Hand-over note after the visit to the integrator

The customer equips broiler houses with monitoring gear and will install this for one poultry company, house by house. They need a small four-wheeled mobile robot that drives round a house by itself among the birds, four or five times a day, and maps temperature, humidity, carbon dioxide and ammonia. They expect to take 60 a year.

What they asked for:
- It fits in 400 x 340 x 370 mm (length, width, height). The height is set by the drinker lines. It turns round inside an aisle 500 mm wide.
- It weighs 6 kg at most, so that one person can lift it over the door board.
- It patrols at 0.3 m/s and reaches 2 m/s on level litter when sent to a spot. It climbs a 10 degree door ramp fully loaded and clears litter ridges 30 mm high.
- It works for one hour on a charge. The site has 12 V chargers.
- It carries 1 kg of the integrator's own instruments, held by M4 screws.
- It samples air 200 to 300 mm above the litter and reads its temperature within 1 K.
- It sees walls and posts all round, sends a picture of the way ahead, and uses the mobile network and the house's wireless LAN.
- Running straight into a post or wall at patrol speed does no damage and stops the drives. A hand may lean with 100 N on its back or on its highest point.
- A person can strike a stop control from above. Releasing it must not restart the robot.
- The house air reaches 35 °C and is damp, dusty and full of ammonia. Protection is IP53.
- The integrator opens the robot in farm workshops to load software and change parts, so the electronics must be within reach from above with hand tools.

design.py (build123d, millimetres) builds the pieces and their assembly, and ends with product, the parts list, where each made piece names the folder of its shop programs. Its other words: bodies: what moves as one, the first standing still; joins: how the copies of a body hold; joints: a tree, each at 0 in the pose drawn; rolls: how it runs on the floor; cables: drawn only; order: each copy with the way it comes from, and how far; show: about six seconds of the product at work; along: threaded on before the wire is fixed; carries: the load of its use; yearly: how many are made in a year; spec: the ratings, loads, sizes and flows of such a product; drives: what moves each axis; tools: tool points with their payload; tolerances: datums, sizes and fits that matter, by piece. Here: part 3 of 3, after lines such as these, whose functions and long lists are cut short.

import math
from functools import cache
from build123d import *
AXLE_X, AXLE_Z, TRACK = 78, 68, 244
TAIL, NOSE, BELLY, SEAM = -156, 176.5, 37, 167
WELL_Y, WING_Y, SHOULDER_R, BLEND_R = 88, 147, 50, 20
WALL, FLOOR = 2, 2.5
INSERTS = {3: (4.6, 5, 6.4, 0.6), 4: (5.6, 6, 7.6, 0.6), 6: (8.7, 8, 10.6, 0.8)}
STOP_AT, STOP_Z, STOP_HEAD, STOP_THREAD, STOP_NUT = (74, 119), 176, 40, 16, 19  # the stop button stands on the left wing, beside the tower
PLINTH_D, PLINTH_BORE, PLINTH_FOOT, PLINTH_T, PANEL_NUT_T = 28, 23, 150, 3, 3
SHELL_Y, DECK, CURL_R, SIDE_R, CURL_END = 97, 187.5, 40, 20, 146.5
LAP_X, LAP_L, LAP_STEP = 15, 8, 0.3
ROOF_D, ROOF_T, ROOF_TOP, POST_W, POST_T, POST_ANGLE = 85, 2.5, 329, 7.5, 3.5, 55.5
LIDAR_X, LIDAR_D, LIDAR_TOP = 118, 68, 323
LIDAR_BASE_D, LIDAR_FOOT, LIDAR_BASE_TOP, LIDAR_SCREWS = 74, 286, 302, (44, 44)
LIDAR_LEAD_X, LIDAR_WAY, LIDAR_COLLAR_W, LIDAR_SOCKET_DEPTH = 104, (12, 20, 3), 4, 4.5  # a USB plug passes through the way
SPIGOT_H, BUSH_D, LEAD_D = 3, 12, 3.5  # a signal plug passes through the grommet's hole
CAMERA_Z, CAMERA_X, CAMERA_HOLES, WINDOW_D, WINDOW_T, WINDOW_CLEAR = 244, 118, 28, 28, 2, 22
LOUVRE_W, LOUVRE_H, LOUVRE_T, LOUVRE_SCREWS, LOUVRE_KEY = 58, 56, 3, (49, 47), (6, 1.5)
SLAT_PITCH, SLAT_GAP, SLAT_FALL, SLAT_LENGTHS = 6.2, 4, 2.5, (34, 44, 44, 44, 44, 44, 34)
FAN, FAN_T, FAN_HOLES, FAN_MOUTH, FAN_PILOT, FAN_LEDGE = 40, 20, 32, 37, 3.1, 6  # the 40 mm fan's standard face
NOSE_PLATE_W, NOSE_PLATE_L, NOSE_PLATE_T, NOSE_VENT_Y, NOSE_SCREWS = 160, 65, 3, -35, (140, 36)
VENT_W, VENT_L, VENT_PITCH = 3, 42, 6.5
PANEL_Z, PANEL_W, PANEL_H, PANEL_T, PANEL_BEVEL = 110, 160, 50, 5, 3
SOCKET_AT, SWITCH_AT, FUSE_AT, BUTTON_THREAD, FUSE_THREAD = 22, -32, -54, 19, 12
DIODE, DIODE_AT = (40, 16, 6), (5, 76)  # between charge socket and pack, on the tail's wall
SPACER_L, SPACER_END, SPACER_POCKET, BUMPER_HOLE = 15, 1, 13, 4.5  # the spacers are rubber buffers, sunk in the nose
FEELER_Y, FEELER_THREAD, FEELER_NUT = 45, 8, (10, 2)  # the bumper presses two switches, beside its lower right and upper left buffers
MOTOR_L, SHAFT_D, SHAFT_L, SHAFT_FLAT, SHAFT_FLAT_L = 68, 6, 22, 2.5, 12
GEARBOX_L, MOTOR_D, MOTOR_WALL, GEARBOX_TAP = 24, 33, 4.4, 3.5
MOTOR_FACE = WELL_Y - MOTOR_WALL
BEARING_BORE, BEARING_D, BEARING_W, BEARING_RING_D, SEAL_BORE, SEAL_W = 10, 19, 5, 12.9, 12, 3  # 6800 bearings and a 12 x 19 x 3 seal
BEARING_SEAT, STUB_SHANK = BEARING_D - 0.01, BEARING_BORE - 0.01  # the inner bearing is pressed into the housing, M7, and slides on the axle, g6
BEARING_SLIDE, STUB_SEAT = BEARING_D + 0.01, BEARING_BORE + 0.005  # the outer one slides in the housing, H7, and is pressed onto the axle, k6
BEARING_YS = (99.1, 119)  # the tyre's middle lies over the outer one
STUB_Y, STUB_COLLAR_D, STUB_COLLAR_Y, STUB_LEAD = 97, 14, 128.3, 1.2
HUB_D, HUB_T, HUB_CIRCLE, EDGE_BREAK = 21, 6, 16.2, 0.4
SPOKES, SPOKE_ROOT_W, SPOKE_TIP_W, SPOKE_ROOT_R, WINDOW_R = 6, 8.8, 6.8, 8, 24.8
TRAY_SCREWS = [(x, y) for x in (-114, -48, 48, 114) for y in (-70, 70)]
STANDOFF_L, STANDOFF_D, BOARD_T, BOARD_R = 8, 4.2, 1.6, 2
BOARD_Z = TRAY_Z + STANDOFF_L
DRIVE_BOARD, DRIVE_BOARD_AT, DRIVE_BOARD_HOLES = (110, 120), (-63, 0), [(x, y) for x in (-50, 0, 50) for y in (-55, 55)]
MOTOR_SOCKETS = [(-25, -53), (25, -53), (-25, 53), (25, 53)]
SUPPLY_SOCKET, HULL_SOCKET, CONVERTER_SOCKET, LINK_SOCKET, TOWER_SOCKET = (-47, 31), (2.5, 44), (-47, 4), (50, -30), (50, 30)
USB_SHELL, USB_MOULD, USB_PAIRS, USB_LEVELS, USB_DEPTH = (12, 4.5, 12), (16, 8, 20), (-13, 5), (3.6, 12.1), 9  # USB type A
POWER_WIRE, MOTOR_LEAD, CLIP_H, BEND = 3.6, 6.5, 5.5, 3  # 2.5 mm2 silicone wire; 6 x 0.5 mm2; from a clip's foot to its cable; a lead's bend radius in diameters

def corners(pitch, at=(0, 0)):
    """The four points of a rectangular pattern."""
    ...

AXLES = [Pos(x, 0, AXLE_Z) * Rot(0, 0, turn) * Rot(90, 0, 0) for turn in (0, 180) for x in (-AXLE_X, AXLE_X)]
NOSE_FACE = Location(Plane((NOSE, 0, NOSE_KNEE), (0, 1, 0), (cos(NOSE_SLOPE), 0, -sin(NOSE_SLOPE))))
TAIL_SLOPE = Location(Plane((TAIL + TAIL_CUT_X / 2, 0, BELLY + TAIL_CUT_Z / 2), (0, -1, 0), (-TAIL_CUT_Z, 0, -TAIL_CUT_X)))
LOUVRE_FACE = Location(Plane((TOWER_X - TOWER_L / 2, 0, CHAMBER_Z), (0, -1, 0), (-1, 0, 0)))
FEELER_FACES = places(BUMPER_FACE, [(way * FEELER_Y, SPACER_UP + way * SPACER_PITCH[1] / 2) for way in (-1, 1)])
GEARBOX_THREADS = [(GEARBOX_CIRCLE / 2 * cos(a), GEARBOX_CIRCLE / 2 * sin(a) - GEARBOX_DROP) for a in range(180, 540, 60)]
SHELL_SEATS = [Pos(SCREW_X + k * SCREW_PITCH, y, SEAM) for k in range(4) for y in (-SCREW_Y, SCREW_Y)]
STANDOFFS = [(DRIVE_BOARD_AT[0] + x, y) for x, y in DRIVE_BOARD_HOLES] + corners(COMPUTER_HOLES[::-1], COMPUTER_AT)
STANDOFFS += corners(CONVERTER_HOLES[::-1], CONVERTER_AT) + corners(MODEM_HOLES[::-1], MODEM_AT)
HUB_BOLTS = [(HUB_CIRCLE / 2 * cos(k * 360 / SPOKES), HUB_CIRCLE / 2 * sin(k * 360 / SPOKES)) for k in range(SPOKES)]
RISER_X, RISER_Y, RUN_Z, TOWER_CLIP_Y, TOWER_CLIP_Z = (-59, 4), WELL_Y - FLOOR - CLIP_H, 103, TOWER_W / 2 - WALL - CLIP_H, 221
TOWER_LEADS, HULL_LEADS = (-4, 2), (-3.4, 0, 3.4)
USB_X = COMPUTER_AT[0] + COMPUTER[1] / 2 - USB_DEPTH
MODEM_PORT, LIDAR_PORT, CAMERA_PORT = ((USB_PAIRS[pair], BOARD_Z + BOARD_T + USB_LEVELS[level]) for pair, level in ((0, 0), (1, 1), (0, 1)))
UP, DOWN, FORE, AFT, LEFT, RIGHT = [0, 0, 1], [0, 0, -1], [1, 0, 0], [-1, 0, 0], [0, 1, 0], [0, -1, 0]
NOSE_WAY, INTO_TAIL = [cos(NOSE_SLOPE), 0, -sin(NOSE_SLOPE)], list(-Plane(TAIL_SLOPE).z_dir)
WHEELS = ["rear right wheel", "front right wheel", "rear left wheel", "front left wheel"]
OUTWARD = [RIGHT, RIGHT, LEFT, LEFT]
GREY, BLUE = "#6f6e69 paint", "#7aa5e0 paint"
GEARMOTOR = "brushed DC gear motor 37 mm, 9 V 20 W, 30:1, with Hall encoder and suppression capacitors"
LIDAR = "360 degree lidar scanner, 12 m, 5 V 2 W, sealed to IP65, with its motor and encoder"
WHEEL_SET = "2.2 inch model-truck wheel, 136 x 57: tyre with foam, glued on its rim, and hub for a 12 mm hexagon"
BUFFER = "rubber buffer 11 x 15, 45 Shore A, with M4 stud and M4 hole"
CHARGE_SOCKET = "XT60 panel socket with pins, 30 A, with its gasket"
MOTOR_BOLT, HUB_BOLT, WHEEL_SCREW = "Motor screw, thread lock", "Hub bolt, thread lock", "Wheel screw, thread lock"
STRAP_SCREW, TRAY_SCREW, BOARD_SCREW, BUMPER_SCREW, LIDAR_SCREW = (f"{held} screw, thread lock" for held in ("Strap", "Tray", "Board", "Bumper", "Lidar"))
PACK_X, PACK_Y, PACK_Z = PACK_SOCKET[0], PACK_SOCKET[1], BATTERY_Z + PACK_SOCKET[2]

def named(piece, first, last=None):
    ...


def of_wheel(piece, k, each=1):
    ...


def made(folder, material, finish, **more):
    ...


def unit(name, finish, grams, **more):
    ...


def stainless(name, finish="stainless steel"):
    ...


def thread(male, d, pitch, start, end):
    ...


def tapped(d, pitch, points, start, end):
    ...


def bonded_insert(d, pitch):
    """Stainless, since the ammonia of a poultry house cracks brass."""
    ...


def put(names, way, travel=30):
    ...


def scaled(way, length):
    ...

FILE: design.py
def cable(d, colour, *way):
    """A lead along straight runs from corner to corner, bent at each at its least radius."""
    points = [Vector(point) for point in way]
    runs = [(b - a).normalized() for a, b in zip(points, points[1:])]
    through = [(points[0], runs[0])]
    for corner, before, after in zip(points[1:], runs, runs[1:]):
        reach = BEND * d * math.tan(math.radians(before.get_angle(after) / 2))
        through += [(corner - before * reach, before), (corner + after * reach, after)]
    return {"d": d, "finish": f"{colour} rubber", "through": [["chassis", list(at), list(run)] for at, run in [*through, (points[-1], runs[-1])]]}


def loop(square, top, fall, count):
    """The corners of a service loop, which pays out so far that the shell can lie beside the tub, still plugged in."""
    return [(*square[k % 4], top - k * fall) for k in range(count)]


def on_board(socket, height, dx=0, dy=0):
    """The last stretch of a lead, from that height down into a socket of the drive board."""
    x, y = DRIVE_BOARD_AT[0] + socket[0] + dx, socket[1] + dy
    return [(x, y, height), (x, y, BOARD_Z + BOARD_T)]


def from_feeler(k, x, dz=0):
    """The first stretch of a lead, from the back of a bumper switch aft to that x."""
    _, y, z = FEELER_FACES[k].position
    return [(NOSE - 19, y, z + dz), (x, y, z + dz)]


def into_usb(port, y):
    """The last stretch of a lead, which turns back from that side into a USB port."""
    turn = USB_X + USB_SHELL[2] + USB_MOULD[2] + BEND * LEAD_D + 0.5
    return [(turn, y, port[1]), (turn, *port), (USB_X + 5, *port)]


def motor_lead(k):
    """It rises between tray and wall, and arches over into its socket."""
    x, s, y, riser = (-AXLE_X, AXLE_X)[k % 2], OUTWARD[k][1], MOTOR_FACE - MOTOR_L + 6.5, RISER_X[k % 2]
    out = [(x, s * RISER_Y, RUN_Z), (riser, s * RISER_Y, RUN_Z)] if k % 2 else [(riser, s * RISER_Y, 105)]
    arch = (riser - 6, s * 68, 169) if k % 2 else (riser + 11, s * 69, 169)
    return cable(MOTOR_LEAD, "black", (x, s * y, AXLE_Z + 12), (x, s * y, 106), *out, (riser, s * RISER_Y, 136), arch, *on_board(MOTOR_SOCKETS[k], 169))


def plug_usb(names, port):
    """Down through the hatch, forward under its rim, and back into the port."""
    return {"put": names, "path": [scaled(FORE, USB_DEPTH + 0.5), scaled(UP, 158 - port[1]), scaled(AFT, USB_DEPTH + 1), scaled(UP, 30)]}


def wheel_steps(k):
    out = OUTWARD[k]
    return [{"group": f"wheel {k + 1}", "steps": [{"put": [f"{piece}-{k + 1}" for piece in ("Tyre", "Tyre foam", "Rim", "Hub plate")]}, put(of_wheel(HUB_BOLT, k, SPOKES), out)]},
            put(f"@wheel {k + 1}", out, 70), put(of_wheel(WHEEL_SCREW, k), out)]


def drive_steps(k):
    """The hub is built on the bench, each bearing pressed by its tight ring and the seal by a sleeve over the collar; its axle centres the gearmotor before the screws are tightened."""
    out, back = OUTWARD[k], scaled(OUTWARD[k], -1)
    inner, outer = ([f"Bearing {side} ring-{2 * k + n}" for side in ("outer", "inner")] for n in (1, 2))
    return [
        {"group": f"axle {k + 1}", "steps": [{"put": of_wheel("Stub axle", k)}, put(of_wheel("Shaft seal", k), back, 35), put(outer, back)]},
        {"group": f"hub {k + 1}", "steps": [{"put": of_wheel("Bearing housing", k)}, put(inner, back), put(f"@axle {k + 1}", out, 40), put(of_wheel("Circlip", k), back)]},
        put(f"@hub {k + 1}", out, 70),
        {"put": of_wheel("Gearmotor", k) + of_wheel("Gearmotor shaft", k), "path": [scaled(back, SHAFT_L + 0.5), scaled(UP, 20), scaled(back, 6.7), scaled(UP, 120)]},
        put(of_wheel(MOTOR_BOLT, k, 4), out, 65)]


product = {
    "name": "Four-wheeled mobile robot for poultry houses",
    "yearly": 60,
    "pieces": {
        "Tub": made("tub", "resin", GREY),
        "Deck shell": made("deck_shell", "resin", BLUE),
        "Tower shell": made("tower_shell", "resin", BLUE),
        "Screw sleeve": made("screw_sleeve", "aluminium 6061-T6", "anodised aluminium"),
        "Tower plate": made("tower_plate", "resin", GREY),
        "Lidar cap": made("lidar_cap", "resin", BLUE),
        "Nose plate": made("nose_plate", "resin", GREY),
        "Rear panel": made("rear_panel", "resin", "#82817c paint"),
        "Louvre cover": made("louvre_cover", "resin", BLUE),
        "Bumper plate": made("bumper_plate", "acetal (POM)", "#a5a49f plastic"),
        "Camera window": made("camera_window", "acrylic", "clear"),
        "Stub axle": made("stub_axle", "aluminium 6061-T6", "anodised aluminium"),
        "Bearing housing": made("bearing_housing", "aluminium 6061-T6", "#1c1c1c anodised"),
        "Battery strap": made("battery_strap", "aluminium 5052-H32", "anodised aluminium"),
        "Tray": made("tray", "aluminium 5052-H32", "anodised aluminium"),
        "Camera bracket": made("camera_bracket", "aluminium 5052-H32", "anodised aluminium"),

        "Shell gasket": made("shell_gasket", "foam", "black foam"),
        "Tower gasket": made("tower_gasket", "foam", "black foam"),
        "Panel gasket": made("panel_gasket", "foam", "black foam"),
        "Lidar gasket": made("lidar_gasket", "foam", "black foam"),
        "Battery pad": made("battery_pad", "foam", "black foam"),
        "Inlet filter": made("inlet_filter", "felt", "dark grey felt"),
        "Outlet filter": made("outlet_filter", "felt", "dark grey felt"),
        "Nose filter": made("nose_filter", "felt", "dark grey felt"),
        "Drive board": made("drive_board", "FR4", "green"),
        "Air sensor board": made("air_sensor_board", "FR4", "green"),
        "Tyre": unit(WHEEL_SET, "#56544f rubber", 116, material="rubber NR"),
        "Tyre foam": unit(WHEEL_SET, "dark grey foam", 12, material="foam"),
        "Rim": unit(WHEEL_SET, "#d6d4cb plastic", 28, material="PA6-GF30"),
        "Hub plate": unit(WHEEL_SET, "anodised aluminium", 3, material="aluminium 6061-T6", threads=tapped(2.5, 0.45, HUB_BOLTS, HUB_T, 0)),
        "Bumper spacer": unit(BUFFER, "#45443f rubber", 1.2, material="rubber NR"),
        "Spacer stud": unit(BUFFER, "stainless steel", 1.2, material="stainless steel 304", threads=[thread(True, 4, 0.7, (0, 0, 0), (0, 0, -INSERTS[4][1]))]),
        "Spacer nut": unit(BUFFER, "stainless steel", 1.6, material="stainless steel 304", threads=tapped(4, 0.7, [(0, 0)], SPACER_L, SPACER_L - 6)),
        "Gearmotor": unit(GEARMOTOR, "zinc steel", 183, threads=tapped(3, 0.5, GEARBOX_THREADS, 0, -GEARBOX_TAP)),
        "Gearmotor shaft": unit(GEARMOTOR, "stainless steel", 7),
        **{f"Bearing {side} ring": {**stainless("BEARING 6800"), "material": "stainless steel 420"} for side in ("outer", "inner")},
        "Shaft seal": unit("radial lip seal 12 x 19 x 3, NBR", "black rubber", 1, material="rubber NBR"),
        "Circlip": unit("circlip DIN 471, 10 x 1", "stainless steel", 0.4, material="stainless spring steel 301", flexible=True),
        "Battery": unit("lithium-ion battery pack 12 V 24 Ah, with thermistor and a protection board that cuts out at 60 C", "#1f5fbf plastic", 1400),
        # Against the ammonia in the cooling air, the modules come varnished and every plug is packed with contact grease
        "Computer": unit("embedded AI computer 5 V 10 W on its carrier, conformally coated, with heat sink, fan and wireless LAN", "black plastic", 160),
        "Converter": unit("step-down converter module 12 V to 5 V 5 A, conformally coated", "#1d4f91 plastic", 45),
        "Modem": unit("4G/5G modem module, USB, 5 V 3 W, conformally coated", "#24603a plastic", 30),
        "Fan": unit("axial fan 40 x 40 x 20, brushless, IP55, 5 V 1.8 W, 5 l/s free and 90 Pa shut", "black plastic", 30, material="PBT-GF30"),
        "Antenna": unit("adhesive 4G/5G antenna 50 x 16", "black plastic", 2),
        "Lidar base": unit(LIDAR, "black plastic", 125, threads=tapped(3, 0.5, corners(LIDAR_SCREWS), 0, 8)),
        "Lidar window": unit(LIDAR, "#1c08c4 plastic", 15),
        "Lidar head": unit(LIDAR, "black plastic", 30),
        "Camera": unit("USB camera module 34 x 34 with M12 lens, 5 V 1 W", "black plastic", 14, threads=tapped(2.5, 0.45, corners((CAMERA_HOLES, CAMERA_HOLES)), 0, 7.5)),
        "Stop button": unit("emergency stop button 16 mm with 40 mm mushroom head, latching, normally closed, IP65, 30 V 1 A", "#c0281e plastic", 17,
                            threads=[thread(True, STOP_THREAD, 1, (0, 0, 0), (0, 0, -10))]),
        "Stop nut": unit("panel nut M16x1", "stainless steel", 2.5, threads=tapped(STOP_THREAD, 1, [(0, 0)], 0, PANEL_NUT_T)),
        "Bumper switch": unit("sealed plunger switch M8, normally closed, IP67, 24 V 20 mA", "black plastic", 6,
                              threads=[thread(True, FEELER_THREAD, 0.75, (0, 0, FEELER_NUT[1] + 0.3), (0, 0, FEELER_NUT[1] - 11.7))]),
        "Switch nut": unit("panel nut M8x0.75", "stainless steel", 0.6, threads=tapped(FEELER_THREAD, 0.75, [(0, 0)], 0, FEELER_NUT[1])),
        "Main switch": unit("latching push switch 19 mm, sealed, 24 V 20 A", "stainless steel", 16, threads=[thread(True, BUTTON_THREAD, 1, (0, 0, 0), (0, 0, -12))]),
        "Fuse holder": unit("sealed panel fuse holder with slotted cap and 20 A fuse 6.3 x 32", "black plastic", 9, threads=[thread(True, FUSE_THREAD, 1, (0, 0, 0), (0, 0, -12))]),
        "Button nut": unit("panel nut M19x1", "stainless steel", 3, threads=tapped(BUTTON_THREAD, 1, [(0, 0)], 0, 3)),
        "Fuse nut": unit("panel nut M12x1", "black plastic", 0.4, threads=tapped(FUSE_THREAD, 1, [(0, 0)], 0, 3)),
        "Charge socket": unit(CHARGE_SOCKET, "#77766f plastic", 6),
        "Socket gasket": unit(CHARGE_SOCKET, "black rubber", 0.5, material="rubber EPDM"),
        "Charge diode": unit("ideal diode module, potted, 30 V 15 A, 0.5 W", "black plastic", 8),
        "Dust cap": unit("rubber dust cap for an XT60 socket, with tab and tether", "#82817c rubber", 0.7, material="rubber EPDM"),
        "Motor plug": unit("JST VH plug, 6 ways, 10 A", "white plastic", 1.6),
        "Encoder plug": unit("keyed plug, 6 ways, 2.5 mm pitch, for 0.5 mm2, 5 A", "white plastic", 0.8),
        "Power plug": unit("XT60 plug, 30 A", "#e0b400 plastic", 3),
        "Converter plug": unit("JST VH plug, 2 ways, 10 A", "white plastic", 0.6),
        "Signal plug": unit("JST PH plug, 4 ways, 2 A", "white plastic", 0.3),
        "Tower plug": unit("JST PH plug, 6 ways, 2 A", "white plastic", 0.4),
        **{name: unit("JST PH plug, 5 ways, 2 A", "white plastic", 0.3) for name in ("Hull plug", "Lidar plug")},
        "USB plug": unit("USB A plug, moulded on its lead", "black plastic", 5),
        "Antenna plug": unit("snap-on coaxial plug, crimped on its lead", "brass", 0.3),
        "Cable bush": unit("split rubber cable grommet for a 12 mm hole, 2 mm wall and 3.5 mm cable", "black rubber", 0.8, material="rubber EPDM"),
        "Cable clip": unit("self-adhesive cable clip, nylon, for cables of 6 to 7", "white plastic", 0.6),
        "Tower clip": unit("self-adhesive cable clip, nylon, for cables of 3 to 4", "white plastic", 0.5),
        **{name: bonded_insert(3, 0.5) for name in ("Tub insert", "Tower insert", "Plate insert", "Cap insert")},
        **{name: bonded_insert(4, 0.7) for name in ("Bumper insert", "Deck insert")},
        "Shell insert": bonded_insert(6, 1),
        "Standoff": {"bought": "STANDOFF M3x8"},
        MOTOR_BOLT: stainless("ISO7380 M3x10", "blackened steel"),
        HUB_BOLT: stainless("ISO4762 M2.5x8"),
        WHEEL_SCREW: stainless("ISO10642 M4x12"),
        "Shell screw": stainless("ISO4762 M6x20"),
        BUMPER_SCREW: {**stainless("wafer head socket screw M4 x 10"), "threads": [thread(True, 4, 0.7, (0, 0, 0), (0, 0, -10))]},
        "Panel screw": stainless("ISO10642 M3x10"),
        "Camera screw": stainless("ISO4762 M2.5x8"),
        **{name: stainless("ISO4762 M3x16") for name in ("Cap screw", LIDAR_SCREW)},
        **{name: stainless("ISO10642 M3x8") for name in ("Nose screw", "Louvre screw")},
        "Socket screw": stainless("ISO10642 M3x16"),
        "Socket nut": stainless("ISO4032 M3"),
        "Fan screw": stainless("TAPPING 3.9x9.5"),
        **{name: stainless("ISO7380 M3x6") for name in (STRAP_SCREW, TRAY_SCREW, BOARD_SCREW, "Sensor screw", "Bracket screw")},
    },
    "bodies": {
        "chassis": ["Tub-1"],
        **{wheel: [f"{piece}-{k + 1}" for piece in ("Tyre", "Tyre foam", "Rim", "Hub plate", "Stub axle", "Circlip", "Gearmotor shaft", WHEEL_SCREW)]
           + of_wheel("Bearing inner ring", k, 2) + of_wheel(HUB_BOLT, k, SPOKES) for k, wheel in enumerate(WHEELS)},
        "lidar head": ["Lidar head-1"],
    },
    "joins": [
        *[[copy, host, "glue"] for host, piece, count in (
            ("Tub-1", "Tub insert", 18), ("Tub-1", "Shell insert", 8), ("Tub-1", "Bumper insert", 4), ("Tub-1", "Cable clip", 4), ("Tub-1", "Antenna", 2),
            ("Deck shell-1", "Deck insert", 4), ("Tower shell-1", "Tower insert", 6), ("Tower shell-1", "Tower clip", 2), ("Tower plate-1", "Plate insert", 2), ("Lidar cap-1", "Cap insert", 4))
          for copy in named(piece, 1, count)],
        *[[copy, f"Bearing housing-{k + 1}", "press"] for k in range(4) for copy in named("Bearing outer ring", 2 * k + 1) + of_wheel("Shaft seal", k)],
        *[[f"Bearing inner ring-{2 * k + 2}", f"Stub axle-{k + 1}", "press"] for k in range(4)],
        *[[copy, "Tray-1", "press"] for copy in named("Standoff", 1, len(STANDOFFS))],
        *[[f"Screw sleeve-{k + 1}", "Deck shell-1" if seat.position.X < LAP_X else "Tower shell-1", "glue"] for k, seat in enumerate(SHELL_SEATS)],
        # The grommet is also held by its lips; the dust cap hangs on the stud of its tether
        ["Cable bush-1", "Tower shell-1", "press"], ["Dust cap-1", "Rear panel-1", "press"],
        *[[copy, "Tower shell-1", "glue"] for copy in ("Deck shell-1", "Camera window-1", "Tower gasket-1")],
        *[[copy, "Tub-1", "glue"] for copy in ("Shell gasket-1", "Outlet filter-1", "Battery pad-1", "Battery pad-2", "Stop nut-1", "Charge diode-1")],
        *[[copy, "Battery strap-1", "glue"] for copy in named("Battery pad", 3, 4)],
        ["Panel gasket-1", "Rear panel-1", "glue"], ["Lidar gasket-1", "Tower plate-1", "glue"],
    ],
    # The bearings' seats are drawn at the middle of their bands
    "tolerances": {
        "Bearing housing": {"features": [{"at": [d / 2, 0, y + BEARING_W / 2 - WELL_Y], "size": "JS7"} for d, y in zip((BEARING_SEAT, BEARING_SLIDE), BEARING_YS)]},
        "Stub axle": {"features": [{"at": [d / 2, 0, y + BEARING_W / 2 - STUB_Y], "size": "js6"} for d, y in zip((STUB_SHANK, STUB_SEAT), BEARING_YS)]},
    },
    "joints": [
        *[{"name": wheel, "type": "hinge", "on": "chassis", "moves": wheel, "at": list((axle * Pos(0, 0, BEARING_YS[1])).position), "axis": LEFT} for wheel, axle in zip(WHEELS, AXLES)],
        {"name": "lidar", "type": "hinge", "on": "chassis", "moves": "lidar head", "at": [LIDAR_X, 0, LIDAR_BASE_TOP - 3], "axis": UP},
    ],
    # A wheel turns 330 rpm free and 235 at its rated torque; the speed given is the top speed, 2 m/s on level litter
    "drives": [
        *[{"joint": wheel, "by": [f"Gearmotor-{k + 1}", f"Gearmotor shaft-{k + 1}"], "rated": 0.4, "peak": 0.75, "speed": 1690} for k, wheel in enumerate(WHEELS)],
        {"joint": "lidar", "by": ["Lidar base-1", "Lidar head-1"], "rated": 0.01, "peak": 0.03, "speed": 1980},
    ],
    "rolls": {"along": FORE, "wheels": [[wheel, f"Tyre-{k + 1}"] for k, wheel in enumerate(WHEELS)]},
    "tools": [{"on": "Deck shell-1", "at": [-50, 0, DECK], "payload_kg": 1}],
    "carries": [{"on": ["Deck shell-1"], "newtons": 10}],
    # Rails
    #   VBAT  battery with its protection board, 9 to 12.6 V: through the 20 A fuse and the main switch to J1 of the drive board, 18 A at most;
    #         the charge socket joins between fuse and switch through its diode, so that its 12 A are fused too and its pins are dead without a charger
    #   VM    VBAT through relay K1: 9 A at rated torque from a pack at 9 V, 16 A with all bridges at their limit. The stop button opens K1's coil, and the logic stays on;
    #         the resting contact brakes the motors through 2 ohm, gently enough to keep the tail down, and K1 closes again only when the microcontroller is told to arm it
    #   5 V   converter, 5 A, fed from J3 behind a 5 A fuse: the computer; lidar, camera and modem hang on its USB
    #   +5V   the drive board's own converter, 2 A: encoders, air sensor board, fan, K1's coil, and the regulator of +3V3
    #   +3V3  0.5 A: microcontroller and inertial sensor
    # Loads
    #   gearmotors 1 to 4, 2.3 A, limited to 4 A and to 9 V on average: bridges U1 to U4 and sockets J4 to J7; one lead of 6 x 0.5 mm2 each, which also brings the encoder to a timer input
    #   J2: the stop button in the coil's loop, 70 mA; the bumper's two switches in series and the charger's voltage, each to an input that halts the drives
    #   J8: three-wire serial line to the computer.  J9: I2C and 5 V for the air sensors, and 0.36 A for the fan
    "cables": [
        cable(POWER_WIRE, "red", (PACK_X, PACK_Y + 3.6, PACK_Z), (-90, PACK_Y + 3.6, PACK_Z), (-116, 54, PACK_Z), (-116, 54, 107)),
        cable(POWER_WIRE, "red", (-115, 54, 113), (-102, 54, 113), (-102, 32, 105.2), (-129, 32, 105.2)),
        cable(POWER_WIRE, "red", (-130, 32, 115), (-133, 34.6, 162), *on_board(SUPPLY_SOCKET, 162, dy=3.6)),
        cable(POWER_WIRE, "red", (-145, 3.6 - SOCKET_AT, PANEL_Z), (-131, 3.6 - SOCKET_AT, PANEL_Z), (-131, -10, DIODE_AT[1]), (-145, -10, DIODE_AT[1])),
        cable(POWER_WIRE, "red", (-145, 20, DIODE_AT[1]), (-130, 20, DIODE_AT[1]), (-130, 32, 92), (-130, 32, 105)),
        cable(POWER_WIRE, "black", (PACK_X, PACK_Y - 3.6, PACK_Z), (-95, PACK_Y - 3.6, PACK_Z), (-120, -3.6 - SOCKET_AT, PANEL_Z), (-145, -3.6 - SOCKET_AT, PANEL_Z)),
        cable(POWER_WIRE, "black", (-144, -3.6 - SOCKET_AT, PANEL_Z), (-133, -3.6 - SOCKET_AT, 121), (-133, 27.4, 138), (-133, 27.4, 162), *on_board(SUPPLY_SOCKET, 162, dy=-3.6)),
        *[motor_lead(k) for k in range(4)],
        cable(1.6, "yellow", (-144, 3.6 - SOCKET_AT, PANEL_Z), (-138, -14, 119), (-138, -14, 156), (-118, 16, 156), *on_board(HULL_SOCKET, 156, HULL_LEADS[0])),
        cable(3, "grey", *from_feeler(0, 145), *from_feeler(1, 145, -1.5)[::-1]),
        cable(3, "grey", *from_feeler(1, 140, 1.5), (140, 63, 153), (DRIVE_BOARD_AT[0] + HULL_SOCKET[0], 63, 153), *on_board(HULL_SOCKET, 153)),
        cable(3, "orange", (*STOP_AT, 155), (STOP_AT[0], 63, 157), (-57, 63, 157), *on_board(HULL_SOCKET, 157, HULL_LEADS[2])),
        cable(4, "red", (17, 53, 145.6), (17, 53, 162), *on_board(CONVERTER_SOCKET, 162)),
        cable(3.4, "red", (17, 7, 145.6), (17, 7, 162), (45, -31, 162), (140, -31, 162), (140, -31, 141), (118, -31, 141)),
        cable(3, "grey", (72, -44, 143.6), (72, -44, 156), *on_board(LINK_SOCKET, 156)),
        cable(LEAD_D, "black", (17, -51, 141.6), (17, -51, 153), (60, -58, 153), *into_usb(MODEM_PORT, -58)),
        cable(LEAD_D, "black", (LIDAR_LEAD_X, 0, LIDAR_FOOT + 3), (LIDAR_LEAD_X, 0, 266), (LIDAR_LEAD_X, TOWER_CLIP_Y, 244), (LIDAR_LEAD_X, TOWER_CLIP_Y, TOWER_CLIP_Z),
              *loop([(146, TOWER_CLIP_Y), (146, 8), (104, 8), (104, TOWER_CLIP_Y)], TOWER_CLIP_Z, 6, 8), (128, TOWER_CLIP_Y, LIDAR_PORT[1]), *into_usb(LIDAR_PORT, TOWER_CLIP_Y)),
        cable(LEAD_D, "black", (CAMERA_X + 2, 0, CAMERA_Z), (104, 0, CAMERA_Z), (104, -TOWER_CLIP_Y, CAMERA_Z), (104, -TOWER_CLIP_Y, TOWER_CLIP_Z),
              *loop([(146, -TOWER_CLIP_Y), (146, -8), (104, -8), (104, -TOWER_CLIP_Y)], TOWER_CLIP_Z, 6, 8), (128, -TOWER_CLIP_Y, CAMERA_PORT[1]), *into_usb(CAMERA_PORT, -TOWER_CLIP_Y)),
        cable(LEAD_D, "grey", (60, 0, 232), (60, 0, 201), (60, -36, 201), *loop([(95, -36), (95, 32), (54, 32), (54, -36)], 198, 4, 6), *on_board(TOWER_SOCKET, 172, dy=TOWER_LEADS[1])),
        cable(2.4, "red", (86, FAN / 2, 245), (86, 30, 245), (86, 26, 208), *loop([(67, 26), (67, -26), (86, -26), (86, 26)], 206, 4, 8), *on_board(TOWER_SOCKET, 170, dy=TOWER_LEADS[0])),
        cable(1.2, "black", (NOSE - 4.6, 0, 134), (160, -1, 131), (30, -1, 131), (30, -1, 149), (23, -8, 149), (23, -8, 138.6)),
        cable(1.2, "black", (TAIL + 4.6, 0, 138), (-142, 0, 138), (-128, -8, 149), (11, -8, 149), (11, -8, 138.6)),
    ],
    "order": [
        {"put": ["Tub-1"]},
        put(named("Tub insert", 1, 10) + named("Shell insert", 1, 8), UP, 140), put(named("Tub insert", 11, 14), NOSE_WAY), put(named("Tub insert", 15, 18), AFT),
        put(named("Bumper insert", 1, 4), FORE), {"put": ["Stop nut-1"], "path": [scaled(DOWN, 18), scaled(RIGHT, 60), scaled(UP, 30)]},
        {"put": ["Outlet filter-1"], "path": [scaled(INTO_TAIL, 70), scaled(UP, 110)]},
        {"put": ["Charge diode-1", "Antenna-2"], "path": [scaled(FORE, 35), scaled(UP, 110)]}, {"put": ["Antenna-1"], "path": [scaled(AFT, 35), scaled(UP, 60)]},
        *[step for k in (1, 2) for step in (
            {"group": f"feeler {k}", "steps": [{"put": named("Bumper switch", k)}, put(named("Switch nut", 2 * k), FORE)]},
            {"put": [f"@feeler {k}"], "path": [scaled(AFT, 40), scaled(UP, 80)]}, put(named("Switch nut", 2 * k - 1), FORE))],
        *[step for k in range(4) for step in drive_steps(k)],
        *[{"put": named("Cable clip", first, first + 1), "path": [scaled(way, 30), scaled(UP, 90)]} for first, way in ((1, LEFT), (3, RIGHT))],
        put("Nose filter-1", NOSE_WAY), put("Nose plate-1", NOSE_WAY), put(named("Nose screw", 1, 4), NOSE_WAY),
        *[put([f"{piece}-{k}" for piece in ("Bumper spacer", "Spacer stud", "Spacer nut")], FORE) for k in range(1, 5)],
        put("Bumper plate-1", FORE), put(named(BUMPER_SCREW, 1, 4), FORE), put("Stop button-1", UP, 40),
        {"group": "rear panel", "steps": [
            {"put": ["Rear panel-1"]}, put("Panel gasket-1", FORE), put(["Charge socket-1", "Socket gasket-1"], AFT), put(named("Socket nut", 1, 2), FORE), put(named("Socket screw", 1, 2), AFT),
            put(["Main switch-1", "Fuse holder-1"], AFT, 55), put(["Button nut-1", "Fuse nut-1"], FORE, 50)]},
        put("@rear panel", AFT, 55), put(named("Panel screw", 1, 4), AFT), put("Dust cap-1", AFT),
        put(named("Battery pad", 1, 2), UP, 140), put("Battery-1", UP, 140),
        {"group": "strap", "steps": [{"put": ["Battery strap-1"]}, put(named("Battery pad", 3, 4), DOWN, 80)]},
        put("@strap", UP, 130), put(named(STRAP_SCREW, 1, 2), UP, 130),
        put(named("Encoder plug", 1, 4), UP), put("Power plug-2", AFT, 15),
        {"group": "tray", "steps": [
            {"put": ["Tray-1"]}, put(named("Standoff", 1, len(STANDOFFS)), DOWN),
            put(["Drive board-1", "Computer-1", "Converter-1", "Modem-1"], UP), put(named(BOARD_SCREW, 1, len(STANDOFFS)), UP, 50)]},
        put("@tray", UP, 60), put(named(TRAY_SCREW, 1, len(TRAY_SCREWS)), UP, 60), put("Shell gasket-1", UP),
        put(named("Motor plug", 1, 4) + named("Antenna plug", 1, 2) + ["Power plug-1", "Signal plug-1", "Hull plug-1", "Converter plug-1"], UP), plug_usb(["USB plug-1"], MODEM_PORT),
        {"group": "lidar", "steps": [
            {"put": ["Tower plate-1"]}, put(named("Plate insert", 1, 2), DOWN), put("Lidar gasket-1", UP), put(["Lidar base-1", "Lidar window-1", "Lidar head-1"], UP),
            put(named(LIDAR_SCREW, 1, 4), DOWN), put("Lidar plug-1", DOWN),
            put("Camera bracket-1", DOWN), put(named("Bracket screw", 1, 2), DOWN, 60), put("Camera-1", FORE, 50), put(named("Camera screw", 1, 4), AFT)]},
        {"group": "cap", "steps": [{"put": ["Lidar cap-1"]}, put(named("Cap insert", 1, 4), DOWN)]},
        {"group": "shell", "steps": [
            {"put": ["Tower shell-1"]}, put(named("Tower insert", 1, 6), AFT, 40), put("Camera window-1", FORE),
            *[{"put": [f"Tower clip-{k + 1}"], "path": [scaled(way, 30), scaled(DOWN, 90)]} for k, way in enumerate((LEFT, RIGHT))],
            put("Deck shell-1", AFT), put(named("Screw sleeve", 1, len(SHELL_SEATS)) + named("Deck insert", 1, 4), UP),
            put("Fan-1", UP, 60), put(named("Fan screw", 1, 2), AFT, 50), put("Air sensor board-1", AFT, 40), put(named("Sensor screw", 1, 2), AFT, 40),
            {"put": ["Signal plug-2"], "path": [scaled(DOWN, 3.3), scaled(AFT, 30)]}, put("Cable bush-1", DOWN, 80),
            put("Inlet filter-1", AFT), put("Louvre cover-1", AFT), put(named("Louvre screw", 1, 4), AFT),
            put("Tower gasket-1", UP), put("@lidar", UP, 70), put("@cap", UP, 60), put(named("Cap screw", 1, 4), DOWN, 140)]},
        # The tower's three plugs go in while the shell lies beside the tub; each plug comes on its lead
        put("Tower plug-1", UP), plug_usb(named("USB plug", 2, 3), CAMERA_PORT),
        put("@shell", UP, 60), put(named("Shell screw", 1, 8), UP),
        *[step for k in range(4) for step in wheel_steps(k)],
    ],
    "show": [
        {"move": {"lidar": 720}, "seconds": 1},
        {"move": {"roll": 450, "lidar": 2160}, "seconds": 2},
        {"move": {"lidar": 2880}, "seconds": 1, "steady": True},
        {"move": {"roll": 0, "lidar": 4320}, "seconds": 2},
    ],
    "spec": {"size": [350, 300, 330], "grams": 4800, "volts": 12, "watts": 105, "ip": 53, "run_hours": 1,
             # A bump at patrol speed, a hand that leans on the deck, and one on the lidar's guard
             "loads": [{"on": "Bumper plate-1", "newtons": 300, "way": AFT}, {"on": "Deck shell-1", "newtons": 100, "way": DOWN, "at": [-65, 0, DECK]},
                       {"on": "Lidar cap-1", "newtons": 100, "way": DOWN, "at": [LIDAR_X, 0, ROOF_TOP]}],
             # The air goes in at the louvre, over the sensors, down the tower and past the electronics and motors, and out under nose and tail
             "flows": [{"of": "air", "bar": 0, "in": list((LOUVRE_FACE * Pos(0, -SLAT_FALL / 2, -LOUVRE_T / 2)).position), "out": list(vent.position), "bore": 2}
                       for vent in (NOSE_FACE * Pos(VENT_L / 2, NOSE_VENT_Y, NOSE_PLATE_T - 1), TAIL_SLOPE * Pos(VENT_L / 2, 0, -WALL / 2))]},
}
